**Kick-off: car parking AGV**

A builder of automated garages wants to refit existing garages where fixed conveyors won't fit. It needs a parking AGV: a low robot that drives under a parked car, lifts it by the tyres alone and carries it to a bay. The buyer's own technicians will look after it.

**Cars:** up to 2,500 kg, with up to 60% on one axle. Wheelbase 2,500 to 3,000 mm. Tyres up to 720 mm in diameter and 225 mm wide, on a track of up to 1,580 mm and with at least 1,350 mm between their inner faces. Lift them at least 25 mm off the floor, within 15 s.

**Size:** no higher than 145 mm while driving, with 12 mm of ground clearance. Set for a 2,700 mm wheelbase, it must fit a 5.5 m charging bay. Mass at most 900 kg, for the buyer's lifting gear.

**Driving:** at least 0.8 m/s forwards with a car, on concrete that falls up to 2%. It must also move sideways and turn on the spot. It finds its way by code stickers on the floor.

**Power:** 3 h between charges at a mean draw of 1,000 W, from the garage's 48 V chargers.

**Safety:** design to ISO 3691-4. The car must stay up when power is lost. If the robot fails under a car, two people with hand tools must be able to clear it.

**Surroundings:** underground garages, 0 to 40 °C. Tyres bring in water, grit and salt.

**Service:** a worn wheel is changed on site with hand tools.

**Volume and cost:** 50 robots a year, at a factory cost of about €75,000 each. We don't want money tied up in tooling before the first garages are running.

**Shop:** we weld, machine, cut, bend and assemble in house. Suppliers nearby cast, forge, extrude, mould, print, harden, grind, coat and populate circuit boards.

**Design reasoning**

**Lifting a car inside 145 mm**

The worst tyre carries 2,500 × 9.81 × 0.6 / 2 = 7.4 kN. Its middle lies up to 790 mm from the robot's centreline. The body must pass between tyres 1,350 mm apart, so everything that lifts has to come out sideways and go back in.

A lift table needs height that I don't have. Forks that slide straight out would have to reach 350 mm beyond a 1,100 mm body and keep about as much inside to hold them. Left and right forks would then take some 700 mm of the width, just where motors and batteries must go. I choose arms that fold along the flanks and swing out 90°, one before and one behind each tyre. As they close, the tyre climbs their rollers, and the clamp is also the lift.

The 40 mm rollers have their axes 78 mm above the floor and end 320 mm apart. A rigid 720 mm tyre would then hang 78 + √(380² − 160²) − 360 = 63 mm up. A real tyre sags between the rollers; I estimate 37 mm of lift.

**One robot for every wheelbase**

In a single frame, one set of arms would have to slide 500 mm, on guides that also carry a 14.7 kN axle. I split the robot into two like modules, the rear one turned half round, and let their own wheels set the wheelbase. The link between them keeps them in line. Its gap runs from 600 to 1,100 mm over the brief's range. Two telescopic tubes that close to 600 mm would overlap by only 100 mm at full length. Two lazy tongs side by side, with bars of 440 mm between end pins, cover 2,400 to 3,200 mm. Their outer ends ride on short profile rails. Stop blocks end the travel at the longest, and an acetal tie between the tongs ends it at the shortest.

**The arm and its pivot**

The pivots stand 490 mm from the centreline, so each arm carries 3.7 kN at about 0.3 m. Where the first roller gap begins, the beam is 44 × 36 mm and bends to 3,680 × 239 / 9,504 = 93 MPa. The tyre's sideways push adds up to 68 MPa as the lift begins. I mill the arm from toughened 42CrMo4.

The pivot bearings are only 63 mm apart, so the car's weight alone loads each with 3.68 × 300 / 63 = 17.5 kN. Rigid bearings would fight the flex of so flat a frame. I use sealed GE35 spherical plain bearings, one in a block below and one in a cap above. The arm rests on a collar of its pin, so its press fit doesn't carry the car.

**Turning the arms, and holding them**

The torque peaks as the tyre leaves the floor. The contact then slopes at 42°, and each arm needs about 3.68 × tan 42° × 0.3 = 1.0 kN·m. Eight separate drives would give the finest control, but the cost aim decides for four. Each turns one shaft with two worms of opposite hand, one for each arm of a tyre. A 2.4 N·m motor through 50:1 and 40:1 at 37% efficiency gives 0.89 kN·m per arm continuously. At the drive's limit of 5.7 N·m it gives 2.1. At 3,000 rpm the swing takes 10 s.

The lead angle is atan(5/63) = 4.5°, low enough for the worm to lock itself, and the motor has a brake as well. The tyre pushes the two worms toward each other. Their stubs butt inside the reducer, so this thrust closes within the shaft. The worms are hardened steel and the sectors phosphor bronze. Each mesh runs in a grease-filled nylon case printed from powder, which needs no mould.

**Sixteen small wheels**

With the robot at 700 kg, the heavier module brings 1,500 + 350 = 1,850 kg to the floor. Shared evenly by eight wheels, that is 231 kg each. I expect a 90 × 45 mm polyurethane tread to bear about 300 kg, so four wheels at 462 kg wouldn't do.

To move sideways I could add a steering motor to each wheel unit. Instead, two separately driven wheels hang under one crossed roller ring and steer by their difference in speed. That saves eight motors. The unit swivels ±100° and rocks ±1.7°, which takes up a step of 3.8 mm between wheels 127 mm apart.

A 2% fall and an assumed 2% rolling resistance need 3,200 × 9.81 × 0.04 = 1.3 kN. The wheels give 16 × 8.2 / 0.045 = 2.9 kN at rated torque. The 200 W gear motors, through spur gears of 24:17, reach 1.0 m/s.

**A frame that is mostly ribs**

Two bare 20 mm floor plates would weigh 2 × 1.1 × 2.0 × 0.02 × 7,850 = 690 kg. I weld 100 mm ribs of 6 and 8 mm plate on a 4 mm base. They are laser-cut, and half-lapped where they cross, so they locate each other, and 50 robots a year need no casting patterns. Welding draws the frame, so the seats for arm gearing, caps and swivel bridges are milled afterwards in one set-up. Decks and fascias are made of folded sheet. The drive units' axle blocks and side plates are milled aluminium.

**Power, sight and cables**

Four 48 V, 22 Ah packs hold 4.2 kWh. Laser scanners on diagonally opposite corners see both ends and both flanks of the empty robot. With a car, tyres and open arms hide much of each flank, and the arms' sweep is left out of the fields while they swing. So before a robot is released, its garage needs interlocked gates, at extra cost. They must stop it when opened, and keep it stopped until the garage is found clear of people. Stop button, scanner, remote and key each reach the safety controller on two channels. In each module a camera 93 mm above the floor reads the codes.

At each swivel the motor cables are tied round a drum, then turn back in a loop that rolls on a shelf. Two cables zigzag along the tongs. One carries the bus and stop channels; the other joins the fuse boxes, so either end charges all four packs.

**Putting it together, and taking wheels out**

The reducer goes in first, then inner supports, worms through holes in the ribs, outer supports and cases. Each sector slides into mesh, and its arm is lowered onto the sector's dowels. Wheel units, electrics, fascias and link follow, and the decks close it.

For a worn tread, eight screws free the deck. With bridge and cable shelf unscrewed and its cables unplugged, the unit lifts out together with them. Bridge, shelf and cable drum come off next, because shelf and drum cover the screws below. Three screws then free a side plate, which slides off with wheel, gears and motor. The rim comes off over the inner bearing, without a press.

**Check against the brief**

- Payload of 2,500 kg: not shown yet. The arm's 93 + 68 = 161 MPa lies far below its steel's yield strength of 650 MPa, but frame, welds and sector teeth must still be worked out. To be tested, above all tread life and sector wear.
- Wheelbase of 2,500 to 3,000 mm: met, 2,400 to 3,200 mm.
- Tyres: met. The robot is 1,213 mm wide over its scanners, which leaves 68 mm a side, and the rollers span 552 to 954 mm from the centreline, the tyres 675 to 903.
- Lift of 25 mm: to be tested; 37 mm estimated for a 720 mm tyre. Smaller ones rise less (a rigid 600 mm tyre hangs 55 mm up, not 63), and the flex of arms and frame has to be added.
- Lift time: 10 s at rated speed; to be tested under load.
- Height of 145 mm: met, 128 mm over the deck screws, with the remote taken off.
- Ground clearance of 12 mm: met on a level floor with new treads, 15 mm under the gear covers. With a wheel unit at full rock it is 13 mm, which leaves 1 mm for squash and wear of the tread; whether they stay within that is still to be worked out.
- Length at 2,700 mm: met, 4,983 mm for a 5.5 m bay.
- Mass: estimated at 700 kg, and could come nearer 800; to be weighed.
- Speed: 1.0 m/s by the sums; to be tested loaded, on a 2% fall.
- Sideways and on the spot: the ±100° swivels allow both; to be tested with a car.
- Floor codes: the height fits, as 93 mm lies within the camera's 70 to 130 mm; reading dirty stickers at full speed is to be tested.
- 3 h: 3.8 kWh at a 90% charge against 3.0 needed; to be tested.
- 48 V charging: not shown. The packs take 48 V at 35 A, but the buyer must be asked whether the chargers' end voltage suits lithium.
- ISO 3691-4: missed until the garages have their gates, as the scanners can't watch the whole flank of a loaded robot. How a gate's stop safely reaches the robot has still to be worked out with the buyer. The rest is to be assessed.
- Car held without power: to be tested, as vibration can make a worm creep. The 3.2 N·m brake must then hold at most 2 × 1,000 / 2,000 = 1.0 N·m.
- Clearing a failed robot: missed in two cases. While its controls work, it can be run from a charger, or towed if its wheel units stand straight, as they can be pinned only with the deck off. If they fail, the wheel brakes stay shut. If an arm drive fails, that tyre must be jacked up, because the worm can be wound only from above with the deck off. Before release, wheel and arm brakes must get a release that works without the controls and only while it is held. With the deck on, tools from beside the car must be able to wind the worms, and to turn the swivels straight and lock them, which will cost room.
- Water, grit, salt and 0 to 40 °C: to be tested. At either end of the swing, about six of each sector's teeth stand outside its case and pass a wiper on the way back.
- Wheel change with hand tools: met, but slow, as cable shelf, bridge and cable drum must come off first.
- Cost: not costed; to be priced against the €75,000 before release. Four arm drives, no steering motors, laser-cut ribs and printed cases serve it. Wheel treads of TPU would need a mould before the first garages run, so they are cast on their rims from liquid polyurethane, in plain tube, and turned to size.

Wheel units without springs stay an open risk. The frame must twist enough to keep all four of a module on the floor, or two may carry everything, at 462 kg a wheel. Its stiffness must be calculated, and that needs a trial on real concrete too. If it is too stiff, the units need springs.

The model doesn't yet have the changes called for above: it lacks the garage gates, the brake release that works without the controls, and the means to wind the worms and to straighten and lock the swivels from beside the car with the deck on.

design.py (build123d, millimetres) builds the pieces and their assembly, and ends with product, the parts list, where each made piece names the folder of its shop programs. Its other words: bodies: what moves as one, the first standing still; joins: how the copies of a body hold; joints: a tree, each at 0 in the pose drawn; stops: copies that meet at the end of a range; loops: pins that close a linkage; couples: gears, screws, belts and cables; rolls: how it runs on the floor; cables: drawn only; order: each copy with the way it comes from, and how far; show: about six seconds of the product at work; along: threaded on before the wire is fixed; bends: pressed aside as the other moves; carries: the load of its use; yearly: how many are made in a year; spec: the ratings, loads, sizes and flows of such a product; drives: what moves each axis; tools: tool points with their payload; tolerances: datums, sizes and fits that matter, by piece. Part 1 of 5:

FILE: design.py
"""Linked two-module parking robot: it drives under a car and lifts it by the tyres between eight roller arms."""

from functools import cache, partial
from math import acos, asin, cos, degrees, pi, radians, sin, sqrt, tan

from build123d import *


# A module has its origin on the floor between its arms, its fascia toward -y and the link toward +y.
WHEELBASE, SHORTEST, LONGEST = 2700, 2400, 3200
HALF_WIDTH, HEIGHT, GROUND = 550, 125, 18
SHEET, BEND_R = 2, 2
ROOF = HEIGHT - SHEET
LEAD_IN, CENTRE_HOLE = 0.5, 5
DOWEL_GRIP, DOWEL_PLAY, DOWEL_POSITION = 0.02, 0.05, 0.035  # a dowel is pressed into one piece and slips into the other

# Deck
DECK_NOSE, DECK_TAIL = 950, 1010
NOTCH_X, NOTCH_FROM, NOTCH_TO, NOTCH_MOUTH = 460, 288, 625, 695
LOBE_END, LOBE_R = 248, 45
APRON_HALF, APRON_DROP = 125, 50
DECK_POSTS = [(x, y) for x in (-415, 415) for y in (-915, 915)]  # they stand against the side ribs

# Fascia
NOSE, CORNER_CUT = 1085, 80
RECESS_HALF, RECESS_DEPTH, RECESS_R, RECESS_FLOOR = 155, 95, 70, 50
POST, FASCIA_POST, CORNER_PLATE = 20, (30, 10), (90, 10)  # welded behind the covers
FRONT_POSTS, FRONT_SCREWS = (-430, -180, 180, 430), (32, 72, 112)
CORNER_COLUMNS, CORNER_SCREWS = (-35, 35), (44, 94)
GAUGE_AT, GAUGE_WINDOW = (-305, 72), (60, 22)
CONTACT_AT, CONTACT_WINDOW, CONTACT_PITCH, CONTACT_T, CONTACT_STUD = (346, 74), (96, 66), 42, 5, (14, 2)
STOP_AT, KEY_AT, SOCKET_AT = (5, -1038), (-102, -1052), (96, -1056)
PANEL_HOLE, SOCKET_WINDOW, SOCKET_SCREWS = 22.5, (38, 17), (-27, 27)
RISER, RISER_PILOT = (52, 58, 20), 55  # bore, outside and height of the collar under each switch
SWITCH_Z = RECESS_FLOOR + RISER[2]
SWITCH_BLOCK, SWITCH_DEPTH, SWITCH_STEM, SWITCH_CATCH = (30, 40, 23), 43, 19, 0.5  # contact blocks behind a 22 mm head
SOCKET_HEIGHT, SOCKET_ENTRY = 50, 4  # its cores leave this far above the floor
TOW_AT, TOW_THREAD, TOW_THREAD_DEPTH, TOW_BOSS_D, TOW_PLUG = (62, 104), 16, 28, 28, (24, 2, 10)  # in line with a spine rib
HOOD_T, HOOD_WIDTH, HOOD_REACH, HOOD_FOOT, HOOD_FOOT_REACH, HOOD_TIP, HOOD_TIP_R = 4, 92, 112, 22, 98, 70, 24
SCANNER, SCANNER_OUT, SCANNER_SCREWS, SCANNER_LEAD_Z, LEAD_HOLE = 60, 80, [(-22, 0), (22, 0)], 46, 12

# Chassis
BASE_T, RIB_T, HEAVY_RIB_T = 4, 6, 8
FLOOR = GROUND + 1 + BASE_T
RIB_HEIGHT = ROOF - FLOOR
WELD_LAND, LAP_PLAY = 7, 0.4
CORNER_DRAIN, CORNER_DRAIN_AT = (84, 206), (488, 820)
SPINE_X, SIDE_RIB_X, INNER_RIB_Y, OUTER_RIB_Y, END_RIB_Y = 59, 425, 79, 344, 942  # the faces toward the middle
DUCT_WINDOW, DUCT_Z = (92, 48), 71
SPINE_WINDOWS, SPINE_WINDOW, SPINE_WINDOW_Z = (-830, -218, 0, 218, 830), (120, 60), 73
MOTOR_WINDOW, MOTOR_WINDOW_X, MOTOR_WINDOW_Z, NOSE_WINDOW, NOSE_WINDOW_Z = (130, 44), 165, 70, (250, 64), 68
TRIM_T, TRIM_LIP = 1.5, 5
RIB_LEAD_AT, GLAND, GLAND_LENGTH = (118, 91), 25, 20
BED_T, BED_X, BED_SHOULDER, BED_LAP, BED_WINDOW = 12, 302, 305, 10, (84, 100)
BED_SKIM, BED_SKIM_FROM, BED_SKIM_TO, BED_DRAINS = 2, 100, 336, [(x, y) for x in (425, 480) for y in (-45, 45)]
BED_TOP = FLOOR + BED_T
BED_SEAT = BED_TOP - BED_SKIM
UNIT_X, UNIT_Y, OPENING_D = 245, 535, 348
BRIDGE_T, BRIDGE_TOP, BRIDGE_WIDTH, BRIDGE_END, BRIDGE_SHOULDER = 15, ROOF, 140, 70, 50
BAY_WIDTH = SIDE_RIB_X - SPINE_X - RIB_T
BRIDGE_LENGTH, LEDGE, LEDGE_SCREWS, LEDGE_SCREW_IN = BAY_WIDTH - 2, (BRIDGE_END, 20, 20), (-22, 22), 11
BRIDGE_DECK_SCREW, LIFT_THREAD, LIFT_X = 155, 12, 125
DECK_SCREWS = DECK_POSTS + [(s * (UNIT_X + BRIDGE_DECK_SCREW), y) for s in (-1, 1) for y in (-UNIT_Y, UNIT_Y)]

# Arm: its origin is on the pivot, under the hub; folded, it points along y with its rollers toward +x.
PIVOT_X, PIVOT_Y, SWING = 490, 200, 90
ARM_Z, ARM_T, HUB_R, HUB_FLAT, ARM_FILLET = 60, 36, 45, 30, 11
BEAM_BACK, BEAM_FRONT, WEB_TIP, WEB_DROP = -25, 19, 47, 6.5
ROLLERS, ROLLER_D, ROLLER_LENGTH, ROLLER_PITCH, ROLLER_X, ROLLER_START, ROLLER_PLAY = 5, 40, 74, 82, 40, 62, 1
LUG_T, LUG_R, TIP_T, TIP_POCKET, TIP_NOSE_R = 13, 12, 14, 5, 14
ROLLER_YS = [ROLLER_START + k * ROLLER_PITCH for k in range(ROLLERS)]
LUG_Y, BEAM_END = ROLLER_START - ROLLER_PLAY - LUG_T, ROLLER_YS[-1] + ROLLER_LENGTH + ROLLER_PLAY
LUG_TIP = ROLLER_X + ARM_T / 2
SHAFT_D, SHAFT_PLAY, SHAFT_CENTRE, SHAFT_LENGTH = 16, 0.05, 8, BEAM_END + TIP_POCKET - LUG_Y
NEEDLE, NEEDLE_SEAT, ROLLER_BORE = (16, 22, 16), 21.96, 20  # HK1616
BEAM_MID = (BEAM_BACK + BEAM_FRONT) / 2
BEAM_POCKET, BEAM_DRAINS = (170, 395, 26, 26), (190, 375)  # from, to, width and depth under the beam
TIP_SCREWS = [(BEAM_MID + x, ARM_T / 2 + z) for x in (-11, 11) for z in (-9, 9)]
TOP_ROLLER_D, TOP_JOURNAL, TOP_AXIS = 26, 10, 14
TOP_BLOCKS, TOP_BLOCK, TOP_CROWN_R, TOP_FOOT, TOP_SCREWS = (120, 405), (44, 16, 7), 9, 6, (-15, 15)
TOP_ROLLER_LENGTH = TOP_BLOCKS[1] - TOP_BLOCKS[0] - TOP_BLOCK[1] - 2 * ROLLER_PLAY

# Pivot
PIVOT_BEARING, PIVOT_SPHERE = (35, 55, 25, 20), 47  # ISO 12240-1 GE35: bore, outside, and the widths of the inner and the outer ring
PIVOT_JOURNAL, PIVOT_RELIEF, PIVOT_DRAIN, PIN_D, PIN_GRIP = 35.02, 47, 6, 45, 0.05
PIN_COLLAR_D, PIN_COLLAR_T = 52, 2  # between the arm and its lower bearing
SLIP = 0.02  # the play of a ring or gear that is pushed on by hand
HOUSING_R, BLOCK_BACK, HOUSING_GAP, CAP_TOP = 57, 86, 2, 122
BLOCK_T, CAP_Z = ARM_Z - HOUSING_GAP - BED_SEAT, ARM_Z + ARM_T + HOUSING_GAP
SPIGOT_D, SPIGOT_H = 64, 5
STOP_POST_AT, STOP_POST_D = (46, -70), 22
BLOCK_SCREWS = [(-32, 32), (32, 32), (-STOP_POST_AT[0], STOP_POST_AT[1])]
CAP_POST, CAP_SCREWS, CAP_DOWEL, CAP_WINDOW = (140, 20), (-35, 35), 12, (80, 120)
CAP_POST_X, CAP_POST_Y = 400, 81  # its inner end, where the cross rib butts on it, and its middle
CAP_POST_HORN, CAP_POST_THROAT, THROAT_DEPTH = 26, 10, 2

# Worm gearing
# The worm's flanks are straight in its axial section (DIN 3975 ZA). Its lead angle is 4.5 degrees, so it locks itself.
WORM_MODULE, WHEEL_TEETH, WORM_D, WORM_LENGTH, WORM_BACKLASH, PRESSURE_ANGLE = 5, 40, 63, 70, 0.3, 20
WORM_LEAD, WORM_TIP, WORM_ROOT = pi * WORM_MODULE, WORM_D + 2 * WORM_MODULE, WORM_D - 2.4 * WORM_MODULE
SECTOR_R, SECTOR_T, SECTOR_PLAY, SECTOR_BACKLASH, TOOTH_ANGLE = WORM_MODULE * WHEEL_TEETH / 2, 26, 0.3, 0.2, 360 / WHEEL_TEETH
SECTOR_TEETH, SECTOR_OUT, THROAT_R, WORM_CENTRES = 14, SECTOR_R + 1.3 * WORM_MODULE, WORM_D / 2 - WORM_MODULE, SECTOR_R + WORM_D / 2
SECTOR_HALF = SECTOR_TEETH * TOOTH_ANGLE / 2
SECTOR_MID = 180 + SWING / 2  # at each end of the swing, two teeth lie past the worm
HEEL_R, HEEL_HALF, HEEL_CIRCLE, HEEL_SCREWS, HEEL_DOWELS, HEEL_DOWEL, HEEL_DOWEL_LENGTH = 84, 70, 66, (-52, 0, 52), (-26, 26), 16, 32
HEEL_ROOM = (-HEEL_HALF - 14, SECTOR_HALF + 0.3)
WORM_X, WORM_Z = PIVOT_X - WORM_CENTRES, ARM_Z + ARM_T / 2
NILOS = 0.3  # the sealing ring that is clamped behind each cone
WORM_BEARING, WORM_NEEDLE = (30, 55, 17 + NILOS, 13), (35, 42, 20)  # 32006 and HK3520
WORM_SHIM = (45, 54.9, 1.2)  # a pack of DIN 988 rings behind each cup, made up for 0.05 of preload over both worms
WORM_JOURNAL, WORM_RACE, WORM_NEEDLE_SEAT, WORM_SHOULDER, WORM_NECK, WORM_STUB, WORM_HEX = 30.02, 34.97, 41.96, 58, 40, 25, (19, 12)
KEYS = {5: (5, 3, 2.3), 6: (6, 3.5, 2.8), 8: (7, 4, 3.3)}  # DIN 6885, by width: height, depth in the shaft, depth in the hub
WORM_KEY, WORM_KEY_AT = (8, 32), 21
SUPPORT_FACE, SUPPORT_TOP, SUPPORT_FOOT, SUPPORT_SCREW = 60, 39, (108, 16), 45
SUPPORT_WALL, SUPPORT_LENGTH, SUPPORT_ROWS, INNER_SUPPORT_WALL = (72, 26), 46, (11, 36), (58, WORM_NEEDLE[2])
SUPPORT_DOWEL, SUPPORT_DOWEL_LENGTH, SUPPORT_DOWEL_X = 12, 24, 18
WORM_COVER_SCREWS, WORM_COVER_LIP, WORM_COVER_GAP = (-70, 81), 37, 2
CASE_LENGTH, CASE_WALL, CASE_PLAY, CASE_SADDLE, CASE_SOLE, CASE_FOOT = 100, 2, 1, (50, 14), 4, 6
CASE_LIP_R, CASE_SCREWS = 92, [(-47.5, y) for y in (-35, 35)]
NIPPLE_AT, NIPPLE_THREAD, NIPPLE_INSERT, NIPPLE_BOSS, GREASE_DUCT = (83, 31), (6, 5.5), (7, 8), 14, 4  # the gun reaches it between pivot cap and top roller
WIPER_BACK, WIPER_T, WIPER_HEIGHT, WIPER_DIP, WIPER_ANGLE = (5, 1), 1, 15, 4, 45
REDUCER, REDUCER_HUB, REDUCER_HUB_END, REDUCER_CIRCLE, REDUCER_NECK, REDUCER_FACE, ARM_RATIO = 80, 38, 42, 62, 72, 115, 50
TORQUE_T, TORQUE_HEAD, TORQUE_DROP, TORQUE_REACH, TORQUE_FOOT, TORQUE_STUD_Y = 5, 33, 45, 160, (50, 36), 22.5
BUFFER, BUFFER_SQUEEZE, BUFFER_WASHER, TORQUE_STUD, TORQUE_STUD_HEAD = (10.5, 25, 10), 0.6, (10.5, 30, 2.5), (10, 50), (20, 3)
TORQUE_STUD_AT = (WORM_X - TORQUE_REACH, REDUCER / 2 + TORQUE_STUD_Y)
ARM_MOTOR_LENGTH, ARM_MOTOR_PILOT, ARM_MOTOR_CIRCLE, ARM_MOTOR_SHAFT, ARM_MOTOR_FLANGE = 165, 70, 90, 19, 10
TYRE_SENSOR_X = 516

# Drive unit: its origin is on the floor under the swivel, its wheel axis along x.
WHEEL_D, WHEEL_WIDTH, WHEEL_X, RIM_D, CROWN = 90, 45, 41, 75, 0.3
RIM_GROOVE, RIM_GROOVES = (4, 1.5), (-12, 0, 12)  # they key the tread
AXLE_Z = WHEEL_D / 2
WHEEL_BEARING, WHEEL_JOURNAL = (20, 42, 12), 20.01  # 6004
WHEEL_SEAT = WHEEL_BEARING[1] + SLIP
HUB_D, FLANGE_D, FLANGE_T, WHEEL_CIRCLE, WHEEL_SCREWS, RIM_WEB = 25, 66, 7, 54, 6, 10
RIM_BORE, RIM_PILOT = 43, 4  # the rim comes off over the inner bearing
AXLE_BLOCK, ROCKER_POCKET, END_FLOAT = (78, 92), (40, 30.4), 0.3
PLATE_Z, PLATE_T, PLATE_HALF, PLATE_ARM, WHEEL_GATE, KING_WINDOW = 78, 8, 64, 30, 68, 58
PLATE_TOP = PLATE_Z + PLATE_T
SIDE_X, SIDE_T, SIDE_FROM, SIDE_TO, SIDE_BOTTOM = 88, 16, -49, 114, 16
BLOCK_TOP_SCREWS, BLOCK_DOWELS = [(x, y) for x in (-31, 31) for y in (-36, 36)], [(-14, -36), (14, 36)]
SIDE_SCREWS, SIDE_DOWELS, UNIT_DOWEL, UNIT_DOWEL_LENGTH, DOWEL_SLOT = (-42, 42, 107), (54, 96), 6, 14, 7  # the motor slides out between these dowels
GEAR_MODULE, WHEEL_GEAR, IDLER, PINION, GEAR_BACKLASH = 2, 24, 19, 17, 0.15
IDLER_Y = GEAR_MODULE * (WHEEL_GEAR + IDLER) / 2
MOTOR_Y = IDLER_Y + GEAR_MODULE * (IDLER + PINION) / 2
GEAR_X, GEAR_WIDTH, GEAR_SEAT, GEAR_KEY = SIDE_X + SIDE_T + 2, 14, 17, (5, 12)
KEY_DEPTH = KEYS[GEAR_KEY[0]][2]
IDLER_PIN, IDLER_PIN_LENGTH, IDLER_BUSH = 10, 35, 14
JOURNAL_PLAY, SEAT_GRIP = 0.04, 0.03  # a ground pin is so much smaller than its bush, and larger than the H7 hole that it is pressed into
COVER_FROM, COVER_T, COVER_POCKET, COVER_SCREWS = -40, 24, 18, (-33, 107)
MOTOR_D, MOTOR_LENGTH, MOTOR_PILOT, MOTOR_CIRCLE, MOTOR_SHAFT = 60, 178, 40, 52, 14  # the face of a size 60 planetary gearhead
MOTOR_COLLAR, MOTOR_SHAFT_END, MOTOR_KEY, PINION_HUB, PINION_WASHER = 5, 30, (5, 20), 24, (20, 3.5)
ROCK_PIN, ROCK_BUSH, ROCK_BUSH_LENGTH, ROCK = 16, 18, 25, 1.7
ROCK_PIN_LENGTH, ROCK_GROOVE, ROCK_SCREW, ROCK_SCREW_Y = 90, (14, 7), (6, 12), 33
KING_D, KING_FLATS, KING_BOTTOM, KING_FLANGE, KING_FLANGE_Z = 36, 30, 29, (66, 7), PLATE_TOP + 1
RING_BORE, RING_D, RING_T, RING_SPLIT, RING_INNER_CIRCLE, RING_OUTER_CIRCLE, RING_SCREWS = 35, 95, 15, 66, 45, 83, 8  # crossed roller ring RU66
RING_LAND, RING_RELIEF, RING_STEP = 56, 74, 1  # each shoulder bears on one ring only
RING_Z = KING_FLANGE_Z + KING_FLANGE[1] + RING_STEP
RING_TOP = RING_Z + RING_T
SWIVEL, SWIVEL_PIN, SWIVEL_PIN_LENGTH, BRIDGE_PIN_LENGTH, SWIVEL_PIN_R, SWIVEL_PIN_AT = 100, 10, 26, 28, 66, 50
MAGNET, MAGNET_BOSS, MAGNET_TOP = (10, 3), 14, 115
BOARD_T, ANGLE_BOARD, ANGLE_BOARD_Z, ANGLE_SCREWS, ANGLE_PLUG_X = 1.6, (60, 32), 116, [(-25, -11), (25, 11)], -24
MOTOR_CABLE, CLIP_RISE, CLIP_FOOT, CLIP_SCREW = 9, 10, 2.5, 10
DRUM_R, DRUM_WALL, DRUM_HEIGHT, DRUM_SILL, DRUM_LUG, DRUM_LUGS = 90, 3, 16.5, 7, (14, 4), [(60, 50), (-60, 50)]
DRUM_FLANGE_R, DRUM_FLANGE_T = 113, 2.5
DRUM_TIES, DRUM_TIE_SLOT, LAST_TIE, LOOP_AT = 8, (5, 2), 135, 67
SHELF_T, SHELF_SPACER, SHELF_FROM, SHELF_TO, SHELF_GAP, SHELF_HOLE_R = 1.5, 70, -182, 205, 2, 118
SHELF_TRIM_T, SHELF_TRIM_LIP = 1, 3
SHELF_Z = FLOOR + SHELF_SPACER
SHELF_SCREWS, SHELF_CLIPS = [(x, y) for x in (-160, 160) for y in (-160, 180)], [(-70, 167), (-70, 183)]
CLINCH_NUT = (5.4, 7.9, 2)  # M4: hole, body and height

# Link: two lazy tongs side by side
BAR, BAR_WIDTH, BAR_T, CROSSINGS, LINK_Z, BAR_GAP = 440, 36, 10, 4, 65, 1
END_PIN_Y, INNER_PIN_X = 1045, 50
LINK_PIN, LINK_THREAD, LINK_STEM, LINK_HEAD, LINK_HOLE = 16, 12, 27, (26, 8, 22), 12.2
LINK_BUSH, LINK_BUSH_FLANGE, LINK_BUSH_LENGTH = 18, 24, 12
LINK_FACE = END_RIB_Y + HEAVY_RIB_T
RAIL_PLATE, RAIL_PLATE_X = (240, 84, 17), 420
RAIL, RAIL_X, RAIL_SCREWS = (220, 20, 17.5), 430, (-90, -30, 30, 90)  # size 20 profile rail
CARRIAGE, CARRIAGE_SCREWS = (77, 44, 30), [(x, z) for x in (-18, 18) for z in (-16, 16)]
LUG_Y0 = LINK_FACE + RAIL_PLATE[2] + CARRIAGE[2]
LUG_BASE = (50, 44, 11)
LINK_STOP, LINK_STOP_GAP, LINK_STOP_SEAT = (30, 60), 3, 25  # its foot, its room round the carriage, and the height of its screws' seats
ANCHOR, ANCHOR_SCREWS = (160, 80), (-24, 24)
WELD_REBATE = WELD_LAND  # in the back edges of rail plates and anchor block, clear of the link rib's weld
TIE, TIE_NOSE, TIE_EAR = (136, 70, 24), (52, 36), (20, 10)
LINK_CABLE, LINK_CLIPS = 12, (-80, 80)

# Electrics
BATTERY, BATTERY_AT, BATTERY_SCREWS = (220, 240, 58), (183, 218), [(x, y) for x in (-100, 100) for y in (-110, 110)]
TRAY, TRAY_AT = (222, 236, 6), (183, -218)
TRAY_SCREWS = [(x, y) for x in (-102, 102) for y in (-109, 109)]
EAR_T, EAR, SOCKET_PITCH, SOCKET_DEPTH = 5, 12, 15, 4
WHEEL_DRIVE, WHEEL_DRIVE_AT = (150, 100, 36), (245, 830)
READER, READER_Y, READER_WINDOW, READER_SCREWS = (56, 60, 26), -886, (96, 64), (-40, 40)  # from the shelves' height it sees 120 x 80 of the floor
# Unit: length, width, height, and its place on the tray, where it lies along y
POWER_TRAY = {"Arm drive": ((140, 70, 36), (-36, 0)), "Main fuse": ((136, 30, 24), (-92, 0)), "Contactor": ((62, 44, 38), (24, -66)), "Precharge relay": ((46, 24, 24), (60, -66)),
              "Converter": ((74, 72, 32), (37, 48)), "Distribution block": ((170, 30, 30), (90, 0))}
CONTROL_TRAY = {"Arm drive": POWER_TRAY["Arm drive"], "Safety controller": ((186, 36, 26), (-92, 0)), "Controller": ((96, 76, 30), (58, -54))}
SUPPLY_BOARD, SUPPLY_BOARD_AT, SUPPLY_SPACER, SPACER_STUD = (64, 100), (58, 62), 8, 4.5
SUPPLY_PLUGS = [(-17, 14 * k - 35) for k in range(6)] + [(23, -28)]  # five branches, the inlet, and the brakes
SUPPLY_SCREWS = [(x, y) for x in (-27, 27) for y in (-45, 45)]
RADIO, RADIO_AT, DIODE, DIODE_AT = (80, 34, 40), (-240, 916), (96, 34, 34), (240, -916)
SENSOR, SENSOR_LENS_Z, SENSOR_SCREWS, GAP_SENSOR_AT, BEAM_HOLE = (40, 26, 34), 20, (-20, 20), (150, 918), 24

# Radio remote, lying on the rear deck
REMOTE_AT, REMOTE_TURN, REMOTE = (345, -105), -45, (220, 130)
REMOTE_BASE, REMOTE_CASE, REMOTE_GUARD, GUARD_D = 42, 62, 155, 18

CLEARANCE = {3: 3.4, 4: 4.5, 5: 5.5, 6: 6.6, 8: 9, 10: 11}
COVER_HOLE = {5: 6.5, 6: 7.5}  # wide, for screws that go into welded posts
PITCH = {3: 0.5, 4: 0.7, 5: 0.8, 6: 1, 8: 1.25, 10: 1.5, 12: 1.75, 16: 2, GLAND: 1.5}
CAP_HEAD = {3: 5.5, 4: 7, 5: 8.5, 6: 10, 8: 13, 10: 16}
COUNTERBORE = {4: 8, 5: 10, 6: 11, 8: 14.5, 10: 17.5}
BUTTON_HEAD = {4: (7.6, 2.2), 5: (9.5, 2.75), 6: (10.5, 3.3)}
ON_BASE = (Align.CENTER, Align.CENTER, Align.MIN)
X, Y, Z = Vector(1, 0, 0), Vector(0, 1, 0), Vector(0, 0, 1)


def tong(wheelbase):
    """Pitch of the tongs, x of their outer pins and angle of their bars at this wheelbase."""
    pitch = (wheelbase - 2 * END_PIN_Y) / CROSSINGS
    return pitch, INNER_PIN_X + sqrt(BAR**2 - pitch**2), degrees(asin(pitch / BAR))


TONG_PITCH, OUTER_PIN_X, BAR_ANGLE = tong(WHEELBASE)
# At the longest wheelbase each carriage's lug meets a stop block. At the shortest the link tie stops the tongs, and the heads of the rail plate's screws stand by.
CARRIAGE_REACH = (CARRIAGE[0] + CAP_HEAD[8]) / 2
LINK_STOP_X, RAIL_PLATE_ROWS = tong(LONGEST)[1] - (CARRIAGE[0] + LINK_STOP[0]) / 2 - LINK_STOP_GAP, (-18, 18)
LINK_STOP_SCREWS, RAIL_PLATE_SCREWS = ([(x, z) for z in RAIL_PLATE_ROWS] for x in (LINK_STOP_X, tong(SHORTEST)[1] + CARRIAGE_REACH + 1.5))


def polar(radius, angle):
    return radius * cos(radians(angle)), radius * sin(radians(angle))


def circle_of(diameter, count, first=0):
    return [polar(diameter / 2, first + 360 * k / count) for k in range(count)]


def facing(point, way, across=None):
    """A place whose z points along way."""
    return Plane(point, across or (Y if abs(way.X) > 0.9 else X), way).location


def tops(points, z):
    return [Pos(x, y, z) for x, y in points]


def undersides(points, z=0):
    return [facing((x, y, z), -Z) for x, y in points]


def half_section(*corners):
    """Half of a round piece, from its corners as (diameter, z)."""
    with BuildSketch(Plane.XZ) as half:
        Polygon(*[(d / 2, z) for d, z in corners], align=None)
    return half.sketch


def stepped(start, *steps):
    """Half of a shaft that begins at z = start; each step is (diameter, z of its end)."""
    corners = [(0, start)]
    for d, end in steps:
        corners += [(d, corners[-1][1]), (d, end)]
    return half_section(*corners, (0, corners[-1][1]))


def rims(part, *circles):
    """The round edges given as (diameter, z)."""
    return [e for e in part.edges().filter_by(GeomType.CIRCLE) if any(abs(2 * e.radius - d) < 1e-3 and abs(e.arc_center.Z - z) < 1e-3 for d, z in circles)]


def corners_at(sketch, *points):
    return [sketch.vertices().sort_by_distance(Vector(*p))[0] for p in points]


def holes(places, *wall):
    """Cuts a hole down the -z of each place; wall lists (diameter, depth) from the mouth inward."""
    cutter = Solid.revolve(half_section((0, 0), *[(d, -deep) for d, deep in wall], (0, -wall[-1][1])).face(), 360, Axis.Z)
    add([place * cutter for place in places], mode=Mode.SUBTRACT)


def drilled(places, d, depth):
    holes(places, (d, 0), (d, depth))


def tapped(places, d, depth):
    """A blind thread, drilled three pitches deeper."""
    core = round(d - PITCH[d] + 0.01, 1)
    holes(places, (d, 0), (d, depth), (core, depth), (core, depth + 3 * PITCH[d]))


def counterbored(places, d, head, depth):
    holes(places, (COUNTERBORE[d], 0), (COUNTERBORE[d], head), (CLEARANCE[d], head), (CLEARANCE[d], depth))


def countersunk(places, d, depth):
    holes(places, (2.24 * d, 0), (CLEARANCE[d], (2.24 * d - CLEARANCE[d]) / 2), (CLEARANCE[d], depth))


def seat(places, d, depth, *behind):
    """A reamed or bored seat with its lead-in, and the (diameter, depth) of what lies behind its shoulder."""
    holes(places, (d + 2 * LEAD_IN, 0), (d, LEAD_IN), (d, depth), *([(behind[0], depth), behind] if behind else []))


def centres(start, end):
    """The centre holes of a shaft along z."""
    holes([facing((0, 0, start), -Z), Pos(0, 0, end)], (CENTRE_HOLE, 0), (0.2, CENTRE_HOLE / 2 - 0.1))


def tooth_gap(module, teeth, backlash):
    """The gap between two involute teeth, centred on +x."""
    pitch_r, slope = module * teeth / 2, radians(PRESSURE_ANGLE)
    base_r, root_r, out_r = pitch_r * cos(slope), pitch_r - 1.25 * module, pitch_r + 1.1 * module
    involute = lambda r: tan(acos(base_r / r)) - acos(base_r / r)
    half = lambda r: degrees((pi * module / 2 + backlash) / (2 * pitch_r) - involute(pitch_r) + involute(r))
    low = max(base_r, root_r + 0.35 * module)
    flank = [polar(r, half(r)) for r in (low + (out_r - low) * (k / 5) ** 1.5 for k in range(6))]
    root = polar(root_r, half(low) - degrees(0.3 * module / root_r))
    with BuildSketch() as gap:
        with BuildLine():
            side = Spline(*flank)
            TangentArc(flank[0], root, tangent=-(side % 0))
            mirror(about=Plane.XZ)
            Line(root, (root[0], -root[1]))
            Polyline(flank[-1], (out_r + 1, 0), (flank[-1][0], -flank[-1][1]))
        make_face()
    return gap.sketch


def keyway(bore, width, reach):
    with BuildSketch() as hole:
        Circle(bore / 2)
        Rectangle(bore / 2 + reach, width, align=(Align.MIN, Align.CENTER))
    return hole.sketch


def folded(path, thickness, radius):
    """The section of a sheet whose outer face follows the corners of path, turning left; radius is the inner one."""
    with BuildSketch() as section:
        with BuildLine():
            outer = FilletPolyline(*path, radius=radius + thickness)
            offset(outer, thickness, side=Side.LEFT)
        make_face()
    return section.sketch


# Chassis: laser-cut ribs, half-lapped and welded on a base plate

UNIT_SPOTS = [(x, y) for x in (-UNIT_X, UNIT_X) for y in (-UNIT_Y, UNIT_Y)]
WHEEL_DRIVE_SPOTS = [(sx * WHEEL_DRIVE_AT[0], sy * WHEEL_DRIVE_AT[1]) for sx in (1, -1) for sy in (1, -1)]
CONTACT_Y, CONTACT_SCREWS = -NOSE + 48, (-30, 30)


def ears(size, at=(0, 0)):
    """The two fixing holes of a boxed unit."""
    return [(at[0] + s * (size[0] + EAR) / 2, at[1]) for s in (-1, 1)]


def both_sides(at, points):
    return [(s * (at[0] + x), s * (at[1] + y)) for s in (1, -1) for x, y in points]


UNIT_SCREWS = ([p for at in WHEEL_DRIVE_SPOTS for p in ears(WHEEL_DRIVE, at)] + ears(RADIO, RADIO_AT) + ears(DIODE, DIODE_AT)
               + [(CONTACT_AT[0] + x, CONTACT_Y) for x in CONTACT_SCREWS] + [(GAP_SENSOR_AT[0] + x, GAP_SENSOR_AT[1]) for x in SENSOR_SCREWS])
READER_SPOTS = [(0, READER_Y + y) for y in READER_SCREWS]
SHELF_SPOTS = [(at_x + x, at_y + y * at_y / UNIT_Y) for at_x, at_y in UNIT_SPOTS for x, y in SHELF_SCREWS]
BASE_SCREWS = both_sides(BATTERY_AT, BATTERY_SCREWS) + UNIT_SCREWS + READER_SPOTS + SHELF_SPOTS


@cache
def make_base_plate():
    edge, front, waist = HALF_WIDTH - SHEET - 1, -NOSE + SHEET + 1, SIDE_RIB_X + RIB_T + WELD_LAND
    side = [(edge - CORNER_CUT + 1.5, front), (edge, front + CORNER_CUT - 1.5), (edge, -NOTCH_MOUTH - 5), (waist, -NOTCH_MOUTH - 5),
            (waist, BED_LAP - OUTER_RIB_Y), (BED_X + BED_LAP, BED_LAP - OUTER_RIB_Y)]
    side += [(x, -y) for x, y in side[:1:-1]] + [(edge, LINK_FACE + WELD_LAND)]
    with BuildPart() as plate:
        with BuildSketch() as plan:
            Polygon(*side, *[(-x, y) for x, y in side[::-1]], align=None)
            fillet(plan.vertices(), 5)
            with Locations(*UNIT_SPOTS):
                Circle(OPENING_D / 2, mode=Mode.SUBTRACT)
            with Locations((0, READER_Y)):
                RectangleRounded(*READER_WINDOW, 5, mode=Mode.SUBTRACT)
            with Locations(*both_sides(TRAY_AT, [(0, 0)])):  # the trays close these, and shed their heat through them
                RectangleRounded(170, 190, 25, mode=Mode.SUBTRACT)
            with GridLocations(2 * CORNER_DRAIN_AT[0], 2 * CORNER_DRAIN_AT[1], 2, 2):  # what the arms carry in behind the skirts falls out here
                RectangleRounded(*CORNER_DRAIN, 25, mode=Mode.SUBTRACT)
        extrude(amount=BASE_T)
        drilled(tops(BASE_SCREWS, BASE_T), 5, BASE_T)
        drilled(tops(both_sides(TORQUE_STUD_AT, [(0, 0)]), BASE_T), TORQUE_STUD[0] + 0.2, BASE_T)
        drilled(tops(both_sides(TRAY_AT, TRAY_SCREWS), BASE_T), 4, BASE_T)
    return plate.part


def laps(places, width, from_top):
    """Half-lap slots in a rib."""
    with Locations(*[(x, RIB_HEIGHT * from_top) for x in places]):
        Rectangle(width + LAP_PLAY, RIB_HEIGHT, mode=Mode.SUBTRACT)


def windows(places, z, size):
    with Locations(*[(x, z - FLOOR) for x in places]):
        RectangleRounded(*size, min(size) / 4, mode=Mode.SUBTRACT)


def rib_holes(x, z, d):
    with Locations((x, z - FLOOR), (-x, z - FLOOR)):
        Circle(d / 2, mode=Mode.SUBTRACT)


UPRIGHT = (Align.CENTER, Align.MIN)


@cache
def make_spine_rib():
    with BuildPart() as rib:
        with BuildSketch():
            Rectangle(2 * END_RIB_Y, RIB_HEIGHT, align=UPRIGHT)
            laps([s * (INNER_RIB_Y + HEAVY_RIB_T / 2) for s in (-1, 1)], HEAVY_RIB_T, True)
            laps([s * (OUTER_RIB_Y + RIB_T / 2) for s in (-1, 1)], RIB_T, True)
            windows(SPINE_WINDOWS, SPINE_WINDOW_Z, SPINE_WINDOW)
            windows((-UNIT_Y, UNIT_Y), ROOF, (10, 18))
        extrude(amount=RIB_T)
    return rib.part


@cache
def make_side_rib():
    with BuildPart() as rib:
        with BuildSketch():
            Rectangle(END_RIB_Y - OUTER_RIB_Y - RIB_T, RIB_HEIGHT, align=UPRIGHT)
        extrude(amount=RIB_T)
    return rib.part


@cache
def make_inner_cross_rib():
    """Its ends are bevelled and welded right through to the cap posts, over their whole height."""
    with BuildPart() as rib:
        with BuildSketch():
            Rectangle(2 * CAP_POST_X, RIB_HEIGHT, align=UPRIGHT)
            with Locations((-CAP_POST_X, 0), (CAP_POST_X, 0)):
                Rectangle(2 * (CAP_POST_X - BED_X) + LAP_PLAY, 2 * BED_T, mode=Mode.SUBTRACT)
            laps([s * (SPINE_X + RIB_T / 2) for s in (-1, 1)], RIB_T, False)
            windows([0], DUCT_Z, DUCT_WINDOW)
            windows([-MOTOR_WINDOW_X, MOTOR_WINDOW_X], MOTOR_WINDOW_Z, MOTOR_WINDOW)
            rib_holes(WORM_X, WORM_Z, WORM_BEARING[0] + 6)
        extrude(amount=HEAVY_RIB_T)
    return rib.part


@cache
def make_outer_cross_rib():
    with BuildPart() as rib:
        with BuildSketch():
            Rectangle(2 * (SIDE_RIB_X + RIB_T), RIB_HEIGHT, align=UPRIGHT)
            laps([s * (SPINE_X + RIB_T / 2) for s in (-1, 1)], RIB_T, False)
            windows([0], DUCT_Z, DUCT_WINDOW)
            rib_holes(WORM_X, WORM_Z, WORM_TIP + 4)  # the worm goes in through it
        extrude(amount=RIB_T)
    return rib.part


END_RIB_LENGTH = 2 * (HALF_WIDTH - 6)


@cache
def make_nose_rib():
    with BuildPart() as rib:
        with BuildSketch():
            Rectangle(END_RIB_LENGTH, RIB_HEIGHT, align=UPRIGHT)
            windows([-WHEEL_DRIVE_AT[0], WHEEL_DRIVE_AT[0]], NOSE_WINDOW_Z, NOSE_WINDOW)
            windows([0], DUCT_Z, DUCT_WINDOW)
        extrude(amount=RIB_T)
    return rib.part


LINK_RIB_SCREWS = [(s * x, LINK_Z + z - FLOOR) for s in (-1, 1) for x, z in LINK_STOP_SCREWS + RAIL_PLATE_SCREWS] + [(0, LINK_Z + z - FLOOR) for z in ANCHOR_SCREWS]


@cache
def make_link_rib():
    with BuildPart() as rib:
        with BuildSketch():
            Rectangle(END_RIB_LENGTH, RIB_HEIGHT, align=UPRIGHT)
            rib_holes(*RIB_LEAD_AT, GLAND)
            windows([RADIO_AT[0], -RADIO_AT[0]], LINK_Z, (90, 50))  # the radio looks out here
            with Locations((GAP_SENSOR_AT[0], SENSOR_LENS_Z)):
                Circle(BEAM_HOLE / 2, mode=Mode.SUBTRACT)
        extrude(amount=HEAVY_RIB_T)
        drilled(tops(LINK_RIB_SCREWS, HEAVY_RIB_T), 8, HEAVY_RIB_T)
    return rib.part


def at_pivots(points):
    """Points beside the pivot of the +y arm, and their mirror images beside its twin."""
    return [(PIVOT_X + x, s * (PIVOT_Y + y)) for s in (1, -1) for x, y in points]


def beside_worms(x, rows):
    """Points x to either side of both worms, in rows that are measured outward from the pivot."""
    return at_pivots([(s * x - WORM_CENTRES, y) for y in rows for s in (-1, 1)])


INNER_SUPPORT_Y = -SUPPORT_FACE - INNER_SUPPORT_WALL[1] / 2
SUPPORT_SCREWS = beside_worms(SUPPORT_SCREW, [INNER_SUPPORT_Y] + [SUPPORT_FACE + y for y in SUPPORT_ROWS])
SUPPORT_DOWELS = beside_worms(SUPPORT_DOWEL_X, [INNER_SUPPORT_Y, SUPPORT_FACE + SUPPORT_ROWS[1]])
CASE_SCREW_SPOTS = at_pivots([(x - WORM_CENTRES, y) for x, y in CASE_SCREWS])


@cache
def make_gear_bed():
    """Its seats, registers and dowel holes are cut in the welded chassis, in one set-up with the tops of cap posts and bridge ledges."""
    lobe, seat_z = HOUSING_R - 2, BED_T - BED_SKIM
    side = [(BED_X, OUTER_RIB_Y), (SIDE_RIB_X + RIB_T, OUTER_RIB_Y), (SIDE_RIB_X + RIB_T, BED_SHOULDER), (PIVOT_X + lobe, PIVOT_Y + 30)]
    with BuildPart() as bed:
        with BuildSketch() as plan:
            Polygon(*[(x, -y) for x, y in side], *side[::-1], align=None)
            fillet(plan.vertices().group_by(Axis.X)[-1], lobe)
            with Locations((WORM_X, 0)):  # the reducer dips into it as its motor is swung up to be changed
                RectangleRounded(*BED_WINDOW, 5, mode=Mode.SUBTRACT)
        extrude(amount=BED_T)
        with Locations(*[(PIVOT_X, s * (BED_SKIM_FROM + BED_SKIM_TO) / 2, seat_z) for s in (-1, 1)]):
            Box(PIVOT_X, BED_SKIM_TO - BED_SKIM_FROM, BED_SKIM, align=ON_BASE, mode=Mode.SUBTRACT)
        seat(tops(at_pivots([(0, 0)]), seat_z), SPIGOT_D, seat_z)
        seat(tops(SUPPORT_DOWELS, seat_z), SUPPORT_DOWEL - DOWEL_GRIP, seat_z)
        drilled(tops(at_pivots(BLOCK_SCREWS + [STOP_POST_AT]), seat_z), 8, seat_z)
        drilled(tops(SUPPORT_SCREWS, seat_z), 10, seat_z)
        drilled(tops(CASE_SCREW_SPOTS, seat_z), 5, seat_z)
        drilled(tops(BED_DRAINS, BED_T), CLEARANCE[8], BED_T)
        drilled(tops([(TYRE_SENSOR_X, y) for y in SENSOR_SCREWS], BED_T), 5, BED_T)
    return bed.part


@cache
def make_bridge_ledge():
    """Its face toward -y is welded to a rib."""
    with BuildPart() as ledge:
        Box(*LEDGE, align=ON_BASE)
        drilled(tops([(x, LEDGE_SCREW_IN - LEDGE[1] / 2) for x in LEDGE_SCREWS], LEDGE[2]), 8, LEDGE[2])
    return ledge.part


CAP_SEAT, CAP_MIDDLE = CAP_Z - BED_TOP, PIVOT_X - CAP_POST_X


@cache
def make_cap_post():
    """A knee, with y upward: its horn rises beside the cap, and takes the cap's pull into the whole height of the cross rib."""
    length, thick = CAP_POST
    with BuildPart() as post:
        with BuildSketch():
            Rectangle(length, CAP_SEAT, align=Align.MIN)
            Rectangle(CAP_POST_HORN + CAP_POST_THROAT, ROOF - BED_TOP, align=Align.MIN)
            with Locations((CAP_POST_HORN + CAP_POST_THROAT, CAP_SEAT - THROAT_DEPTH + RIB_HEIGHT / 2)):
                SlotOverall(RIB_HEIGHT, 2 * CAP_POST_THROAT, rotation=90, mode=Mode.SUBTRACT)
        extrude(amount=thick)
        tapped([facing((CAP_MIDDLE + x, CAP_SEAT, thick / 2), Y) for x in CAP_SCREWS], 10, 20)
        seat([facing((CAP_MIDDLE, CAP_SEAT, thick / 2), Y)], CAP_DOWEL - DOWEL_GRIP, 18)
    return post.part


TOW_BOSS_LENGTH = NOSE - RECESS_DEPTH - END_RIB_Y - RIB_T


@cache
def make_tow_boss():
    """It is welded on the nose rib, and takes a car's screw-in M16 towing eye through the wall of the recess."""
    with BuildPart() as boss:
        Cylinder(TOW_BOSS_D / 2, TOW_BOSS_LENGTH, align=ON_BASE)
        chamfer(boss.edges().filter_by(GeomType.CIRCLE), LEAD_IN)
        tapped([Pos(0, 0, TOW_BOSS_LENGTH)], TOW_THREAD, TOW_THREAD_DEPTH)
    return boss.part


# A pin on the drive unit meets one of two pins in the bridge at each end of the swivel.
SWIVEL_PIN_SPOT, SWIVEL_PIN_SEAT = polar(SWIVEL_PIN_R, SWIVEL_PIN_AT), SWIVEL_PIN - DOWEL_GRIP
BRIDGE_PIN_SPOTS = [polar(SWIVEL_PIN_R, SWIVEL_PIN_AT + end * (SWIVEL + 2 * degrees(asin(SWIVEL_PIN / 2 / SWIVEL_PIN_R)))) for end in (-1, 1)]
LOCK_SPOT = polar(SWIVEL_PIN_R, SWIVEL_PIN_AT + 180)  # for towing, an M8 bolt dropped through bridge and top plate holds the unit straight
INNER_RING_SPOTS, OUTER_RING_SPOTS = (circle_of(circle, RING_SCREWS, 180 / RING_SCREWS) for circle in (RING_INNER_CIRCLE, RING_OUTER_CIRCLE))
BRIDGE_SCREWS = [(s * (BAY_WIDTH / 2 - LEDGE_SCREW_IN), y) for s in (-1, 1) for y in LEDGE_SCREWS]


@cache
def make_swivel_bridge():
    """It is screwed on two ledges, so no weld draws its seat, and the drive unit lifts out from above."""
    half, register, pocket = BRIDGE_LENGTH / 2, RING_TOP - BRIDGE_TOP + BRIDGE_T, ANGLE_BOARD_Z - BRIDGE_TOP + BRIDGE_T
    with BuildPart() as bridge:
        with BuildSketch() as plan:
            side = [(half, BRIDGE_END / 2), (BRIDGE_SHOULDER, BRIDGE_WIDTH / 2), (-BRIDGE_SHOULDER, BRIDGE_WIDTH / 2), (-half, BRIDGE_END / 2)]
            Polygon(*side, *[(-x, -y) for x, y in side], align=None)
            fillet(plan.vertices().filter_by_position(Axis.X, -RING_D, RING_D), 100)
        extrude(amount=BRIDGE_T)
        seat(undersides([(0, 0)]), RING_D + SLIP, register, RING_RELIEF, register + RING_STEP)
        drilled(undersides([(0, 0)]), 2 * MAGNET_BOSS, BRIDGE_T)
        with BuildSketch(Plane.XY.offset(pocket)) as room:  # for the angle board and its lead
            RectangleRounded(ANGLE_BOARD[0] + 4, ANGLE_BOARD[1] + 8, 6)
            Rectangle(half + 5, 12, align=(Align.MAX, Align.CENTER))
        extrude(amount=BRIDGE_T, mode=Mode.SUBTRACT)
        seat(tops(BRIDGE_PIN_SPOTS, BRIDGE_T), SWIVEL_PIN_SEAT, BRIDGE_T)
        counterbored(tops(OUTER_RING_SPOTS, BRIDGE_T), 4, 6, BRIDGE_T)
        counterbored(tops(BRIDGE_SCREWS, BRIDGE_T), 8, 8, BRIDGE_T)
        drilled(tops(ANGLE_SCREWS, pocket), 3, pocket)
        drilled(tops([LOCK_SPOT], BRIDGE_T), CLEARANCE[8], BRIDGE_T)
        drilled([Pos(LIFT_X, 0, BRIDGE_T)], LIFT_THREAD, BRIDGE_T)  # for a DIN 580 lifting eye
        drilled([Pos(BRIDGE_DECK_SCREW, 0, BRIDGE_T)], 6, BRIDGE_T)
    return bridge.part


BEHIND = (Align.CENTER, Align.MIN, Align.MIN)


@cache
def make_fascia_post():
    with BuildPart() as post:
        Box(*FASCIA_POST, RIB_HEIGHT, align=BEHIND)
        drilled([facing((0, 0, z - FLOOR), -Y) for z in FRONT_SCREWS], 5, FASCIA_POST[1])
    return post.part


@cache
def make_corner_plate():
    with BuildPart() as plate:
        Box(*CORNER_PLATE, RIB_HEIGHT, align=BEHIND)
        drilled([facing((x, 0, z - FLOOR), -Y) for x in CORNER_COLUMNS for z in CORNER_SCREWS], 5, CORNER_PLATE[1])
        drilled([facing((0, 0, SCANNER_LEAD_Z - FLOOR), -Y)], LEAD_HOLE, CORNER_PLATE[1])
    return plate.part


@cache
def make_deck_post():
    with BuildPart() as post:
        Box(POST, POST, RIB_HEIGHT, align=ON_BASE)
        tapped([Pos(0, 0, RIB_HEIGHT)], 6, 13)
    return post.part


# Covers

DECK_FLAT = HALF_WIDTH - SHEET - BEND_R
SKIRTS = [(-DECK_NOSE, -NOTCH_MOUTH, HEIGHT - GROUND), (-APRON_HALF, APRON_HALF, APRON_DROP), (NOTCH_MOUTH, DECK_TAIL, HEIGHT - GROUND)]


@cache
def make_deck():
    recess = [(DECK_FLAT, LOBE_END), (NOTCH_X, NOTCH_FROM), (NOTCH_X, NOTCH_TO), (DECK_FLAT, NOTCH_MOUTH)]
    side = [(DECK_FLAT, -DECK_NOSE), *[(x, -y) for x, y in recess[::-1]], *recess, (DECK_FLAT, DECK_TAIL)]
    with BuildPart() as deck:
        with BuildSketch(Plane.XY.offset(-SHEET)) as plan:
            Polygon(*side, *[(-x, y) for x, y in side[::-1]], align=None)
            for radius, (x, y) in zip((LOBE_R, 10, 10), recess):
                fillet(corners_at(plan, *[(s * x, t * y) for s in (-1, 1) for t in (-1, 1)]), radius)
        extrude(amount=SHEET)
        for start, end, drop in SKIRTS:
            with BuildSketch(Plane.XZ.offset(-end)):
                add(folded([(HALF_WIDTH, -drop), (HALF_WIDTH, 0), (NOTCH_X, 0)], SHEET, BEND_R))
                mirror(about=Plane.YZ)
            extrude(amount=end - start)
        drilled(tops(DECK_SCREWS, 0), COVER_HOLE[6], SHEET)
    return deck.part


FASCIA_PATH = [(-HALF_WIDTH, -DECK_NOSE - 2), (-HALF_WIDTH, CORNER_CUT - NOSE), (CORNER_CUT - HALF_WIDTH, -NOSE),
               (HALF_WIDTH - CORNER_CUT, -NOSE), (HALF_WIDTH, CORNER_CUT - NOSE), (HALF_WIDTH, -DECK_NOSE - 2)]
# On the outer face of each cut corner, with -y pointing out
CORNERS = [Location((s * (HALF_WIDTH - CORNER_CUT / 2), CORNER_CUT / 2 - NOSE, 0), (0, 0, s * 45)) for s in (-1, 1)]
# From opposite corners the two scanners see along both ends and both flanks. The rear one stands out as far as the front one
SCANNER_SEAT = CORNERS[0]
FRONT_SCREW_PLACES = [facing((x, -NOSE, z), -Y) for x in FRONT_POSTS for z in FRONT_SCREWS]
CORNER_SCREW_PLACES = [facing((x, 0, z), -Y) for x in CORNER_COLUMNS for z in CORNER_SCREWS]
SCANNER_LEAD = facing((0, 0, SCANNER_LEAD_Z), -Y)

@cache
def make_fascia():
    with BuildPart() as fascia:
        extrude(Plane.XY.offset(GROUND) * folded(FASCIA_PATH, SHEET, BEND_R), amount=ROOF - GROUND, dir=Z)
        with BuildSketch(Plane.XZ.offset(NOSE)):
            with Locations((0, RECESS_FLOOR)):
                Rectangle(2 * RECESS_HALF, HEIGHT, align=UPRIGHT)
            with Locations(GAUGE_AT):
                Rectangle(*GAUGE_WINDOW)
            with Locations(CONTACT_AT):
                RectangleRounded(*CONTACT_WINDOW, 3)
        extrude(amount=-SHEET, mode=Mode.SUBTRACT)
        drilled(FRONT_SCREW_PLACES + [face * place for face in CORNERS for place in CORNER_SCREW_PLACES], COVER_HOLE[5], SHEET)
        drilled([SCANNER_SEAT * SCANNER_LEAD], LEAD_HOLE, SHEET)
    return fascia.part


def recess_plan(more):
    """The recess in the fascia, wider by more all round, and open toward -y."""
    with BuildSketch() as plan:
        with Locations((0, -NOSE)):
            RectangleRounded(2 * (RECESS_HALF + more), 2 * (RECESS_DEPTH + more), RECESS_R + more)
    return plan.sketch


@cache
def make_fascia_top():
    with BuildPart() as top:
        with BuildSketch() as plan:
            Polygon(*FASCIA_PATH, align=None)
            fillet(corners_at(plan, *FASCIA_PATH[1:-1]), BEND_R + SHEET)
            add(recess_plan(0), mode=Mode.SUBTRACT)
        extrude(amount=SHEET)
    return top.part


TOW_HOLE = TOW_BOSS_D + 3
RECESS_PATH = [(s * (RECESS_HALF + SHEET), deep + SHEET - NOSE) for s, deep in ((1, 0), (1, RECESS_DEPTH), (-1, RECESS_DEPTH), (-1, 0))]


@cache
def make_recess_wall():
    with BuildPart() as wall:
        extrude(folded(RECESS_PATH, SHEET, RECESS_R), amount=ROOF - RECESS_FLOOR, dir=Z)
        drilled([facing((TOW_AT[0], RECESS_DEPTH - NOSE, TOW_AT[1] - RECESS_FLOOR), -Y)], TOW_HOLE, SHEET)
    return wall.part


@cache
def make_recess_floor():
    with BuildPart() as floor:
        with BuildSketch():
            add(recess_plan(SHEET + 3))
            with Locations((0, SHEET - NOSE)):
                Rectangle(4 * RECESS_HALF, 2 * RECESS_DEPTH, align=(Align.CENTER, Align.MAX), mode=Mode.SUBTRACT)
            with Locations(STOP_AT, KEY_AT):
                Circle((RISER_PILOT + LAP_PLAY) / 2, mode=Mode.SUBTRACT)
            with Locations(SOCKET_AT):
                Rectangle(*SOCKET_WINDOW, mode=Mode.SUBTRACT)
        extrude(amount=SHEET)
        drilled(tops([(SOCKET_AT[0] + x, SOCKET_AT[1]) for x in SOCKET_SCREWS], SHEET), CLEARANCE[3], SHEET)
    return floor.part


@cache
def make_switch_riser():
    """It is welded into the recess floor, and lifts a switch until its contact blocks clear the base plate."""
    bore, outside, height = RISER
    with BuildPart() as riser:
        revolve(stepped(-SHEET, (RISER_PILOT, 0), (outside, height)))
        chamfer(rims(riser, (outside, height)), 1)
        holes(undersides([(0, 0)], -SHEET), (bore, 0), (bore, height), (PANEL_HOLE, height), (PANEL_HOLE, height + SHEET))
    return riser.part


HOOD_PATH = [(-HOOD_FOOT_REACH, HOOD_FOOT), (0, HOOD_FOOT), (0, HEIGHT), (-HOOD_REACH, HEIGHT)]


def hood_plan():
    side = [(HOOD_TIP / 2, -HOOD_REACH), (HOOD_WIDTH / 2, -4 * HOOD_T), (HOOD_WIDTH / 2, 0)]
    with BuildPart() as prism:
        with BuildSketch() as plan:
            Polygon(*side, *[(-x, y) for x, y in side[::-1]], align=None)
            fillet(plan.vertices().group_by(Axis.Y)[0], HOOD_TIP_R)
        extrude(amount=HEIGHT)
    return prism.part


@cache
def make_scanner_hood():
    plan = hood_plan()
    with BuildPart() as hood:
        extrude(Plane.YZ * folded(HOOD_PATH, HOOD_T, HOOD_T), amount=HOOD_WIDTH / 2, both=True)
        add(plan, mode=Mode.INTERSECT)
        drilled([Pos(0, -HOOD_T) * place for place in CORNER_SCREW_PLACES], CLEARANCE[5], HOOD_T)
        drilled([Pos(0, -HOOD_T) * SCANNER_LEAD], LEAD_HOLE, HOOD_T)
        drilled(undersides([(x, y - SCANNER_OUT) for x, y in SCANNER_SCREWS], HOOD_FOOT), CLEARANCE[4], HOOD_T)
    return hood.part


# Arms: hand is 1 for the arm that points along +y, and -1 for its mirror image

def fan(inner, outer, start, end):
    """A ring segment; its angles count from the middle of the sector."""
    with BuildSketch() as segment:
        with BuildLine():
            ends = [CenterArc((0, 0), r, SECTOR_MID + start, end - start) for r in (inner, outer)]
            Line(ends[0] @ 0, ends[1] @ 0)
            Line(ends[0] @ 1, ends[1] @ 1)
        make_face()
    return segment.sketch


HEEL_SCREW_SPOTS, HEEL_DOWEL_SPOTS = ([polar(HEEL_CIRCLE, SECTOR_MID + a) for a in angles] for angles in (HEEL_SCREWS, HEEL_DOWELS))
TOP_SCREW_SPOTS = [(BEAM_MID + x, y) for y in TOP_BLOCKS for x in TOP_SCREWS]


@cache
def make_arm(hand):
    axis_z, corner = ARM_T / 2, (Align.MIN, Align.MIN)
    with BuildPart() as arm:
        with BuildSketch() as plan:
            Circle(HUB_R)
            with Locations((HUB_FLAT, 0)):  # the flat lets the drill reach the root lug
                Rectangle(HUB_R, 2 * HUB_R, align=(Align.MIN, Align.CENTER), mode=Mode.SUBTRACT)
            Rectangle(HUB_FLAT, LUG_Y, align=corner)
            with Locations((BEAM_BACK, 0)):
                Rectangle(BEAM_FRONT - BEAM_BACK, BEAM_END, align=corner)
            with Locations((0, LUG_Y)):
                Rectangle(WEB_TIP, BEAM_END - LUG_Y, align=corner)
                Rectangle(LUG_TIP, LUG_T, align=corner)
            fillet(corners_at(plan, (BEAM_BACK, sqrt(HUB_R**2 - BEAM_BACK**2))), 3 * ARM_FILLET)
        extrude(amount=ARM_T)
        fillet(arm.edges().filter_by(Axis.Y).group_by(Axis.X)[-1], LUG_R)
        with BuildSketch() as heel:
            add(fan(HUB_R - 5, HEEL_R, -HEEL_HALF, HEEL_HALF))
            Circle(HUB_R)
            for reach, radius in ((HUB_R, ARM_FILLET), (HEEL_R, 5)):
                fillet(corners_at(heel, *[polar(reach, SECTOR_MID + s * HEEL_HALF) for s in (-1, 1)]), radius)
            with Locations((HUB_FLAT, 0)):
                Rectangle(HUB_R, 2 * HEEL_R, align=(Align.MIN, Align.CENTER), mode=Mode.SUBTRACT)
        extrude(amount=ARM_T)
        with BuildSketch() as room:  # the sector lies under the heel, behind an end wall that meets the stop post
            add(fan(HUB_R, SECTOR_OUT, *HEEL_ROOM))
            fillet(corners_at(room, polar(HUB_R, SECTOR_MID + HEEL_ROOM[1])), ARM_FILLET)
        extrude(amount=SECTOR_T, dir=Z, mode=Mode.SUBTRACT)
        with Locations(*[(BEAM_FRONT, y - ROLLER_PLAY, 0) for y in ROLLER_YS]):
            Box(ROLLER_D, ROLLER_LENGTH + 2 * ROLLER_PLAY, ARM_T, align=Align.MIN, mode=Mode.SUBTRACT)
        with BuildSketch(Plane.XZ.offset(-BEAM_END)):  # the webs between the rollers are saddles for their shaft
            with Locations((ROLLER_X + SHAFT_D / 2, axis_z)):
                SlotCenterToCenter(SHAFT_D, SHAFT_D)
            with Locations((BEAM_FRONT, ARM_T - WEB_DROP)):  # they lie well below the rollers, clear of the tyre
                Rectangle(ROLLER_D, WEB_DROP, align=corner)
        extrude(amount=BEAM_END - ROLLER_START, mode=Mode.SUBTRACT)
        drilled([facing((ROLLER_X, LUG_Y, axis_z), -Y)], SHAFT_D, LUG_T)
        start, end, width, depth = BEAM_POCKET
        with BuildSketch():
            with Locations((BEAM_MID, (start + end) / 2)):
                SlotOverall(end - start, width, rotation=90)
        extrude(amount=depth, mode=Mode.SUBTRACT)
        drilled(tops([(BEAM_MID, y) for y in BEAM_DRAINS], ARM_T), CLEARANCE[6], ARM_T - depth)
        seat(undersides([(0, 0)]), PIN_D, ARM_T)
        countersunk(tops(HEEL_SCREW_SPOTS, ARM_T), 8, ARM_T - SECTOR_T)
        seat(tops(HEEL_DOWEL_SPOTS, ARM_T), HEEL_DOWEL + DOWEL_PLAY, ARM_T - SECTOR_T)
        tapped(tops(TOP_SCREW_SPOTS, ARM_T), 5, 9)
        tapped([facing((x, BEAM_END, z), Y) for x, z in TIP_SCREWS], 6, 13)
        if hand < 0:
            mirror(about=Plane.XZ, mode=Mode.REPLACE)
    return arm.part


@cache
def sector_blank():
    """Its web lies under the heel, and its rim is as wide as the arm."""
    bore, step = 2 * (HUB_R + SECTOR_PLAY), 2 * (HEEL_R + SECTOR_PLAY)
    section = half_section((bore, 0), (2 * SECTOR_OUT, 0), (2 * SECTOR_OUT, ARM_T), (step, ARM_T), (step, SECTOR_T), (bore, SECTOR_T))
    with BuildPart() as blank:
        revolve(Rot(0, 0, -SECTOR_HALF) * section, revolution_arc=2 * SECTOR_HALF)
        fillet(blank.edges().filter_by(Axis.Z).group_by(Axis.X)[0], ARM_FILLET)
        drilled(tops([polar(HEEL_CIRCLE, a) for a in HEEL_SCREWS], SECTOR_T), 8, SECTOR_T)
        seat(tops([polar(HEEL_CIRCLE, a) for a in HEEL_DOWELS], SECTOR_T), HEEL_DOWEL - DOWEL_GRIP, SECTOR_T)
    return blank.part


def wheel_flank(hand, side, across, z):
    """The point of a tooth gap, centred on +x, that the worm's flank touches at across toward the wheel and z above its axis."""
    reach, slope, twist = sqrt(across**2 + z**2), tan(radians(PRESSURE_ANGLE)), hand * WORM_MODULE / 2
    along = side * (WORM_LEAD / 4 + SECTOR_BACKLASH / 2 - (reach - WORM_D / 2) * slope) + twist * asin(z / reach)
    touch = (across - WORM_D / 2) / (side * slope * across / reach + twist * z / reach**2)
    return Vector(WORM_CENTRES - across, touch, ARM_T / 2 + z).rotate(Axis.Z, degrees((along - touch) / SECTOR_R))
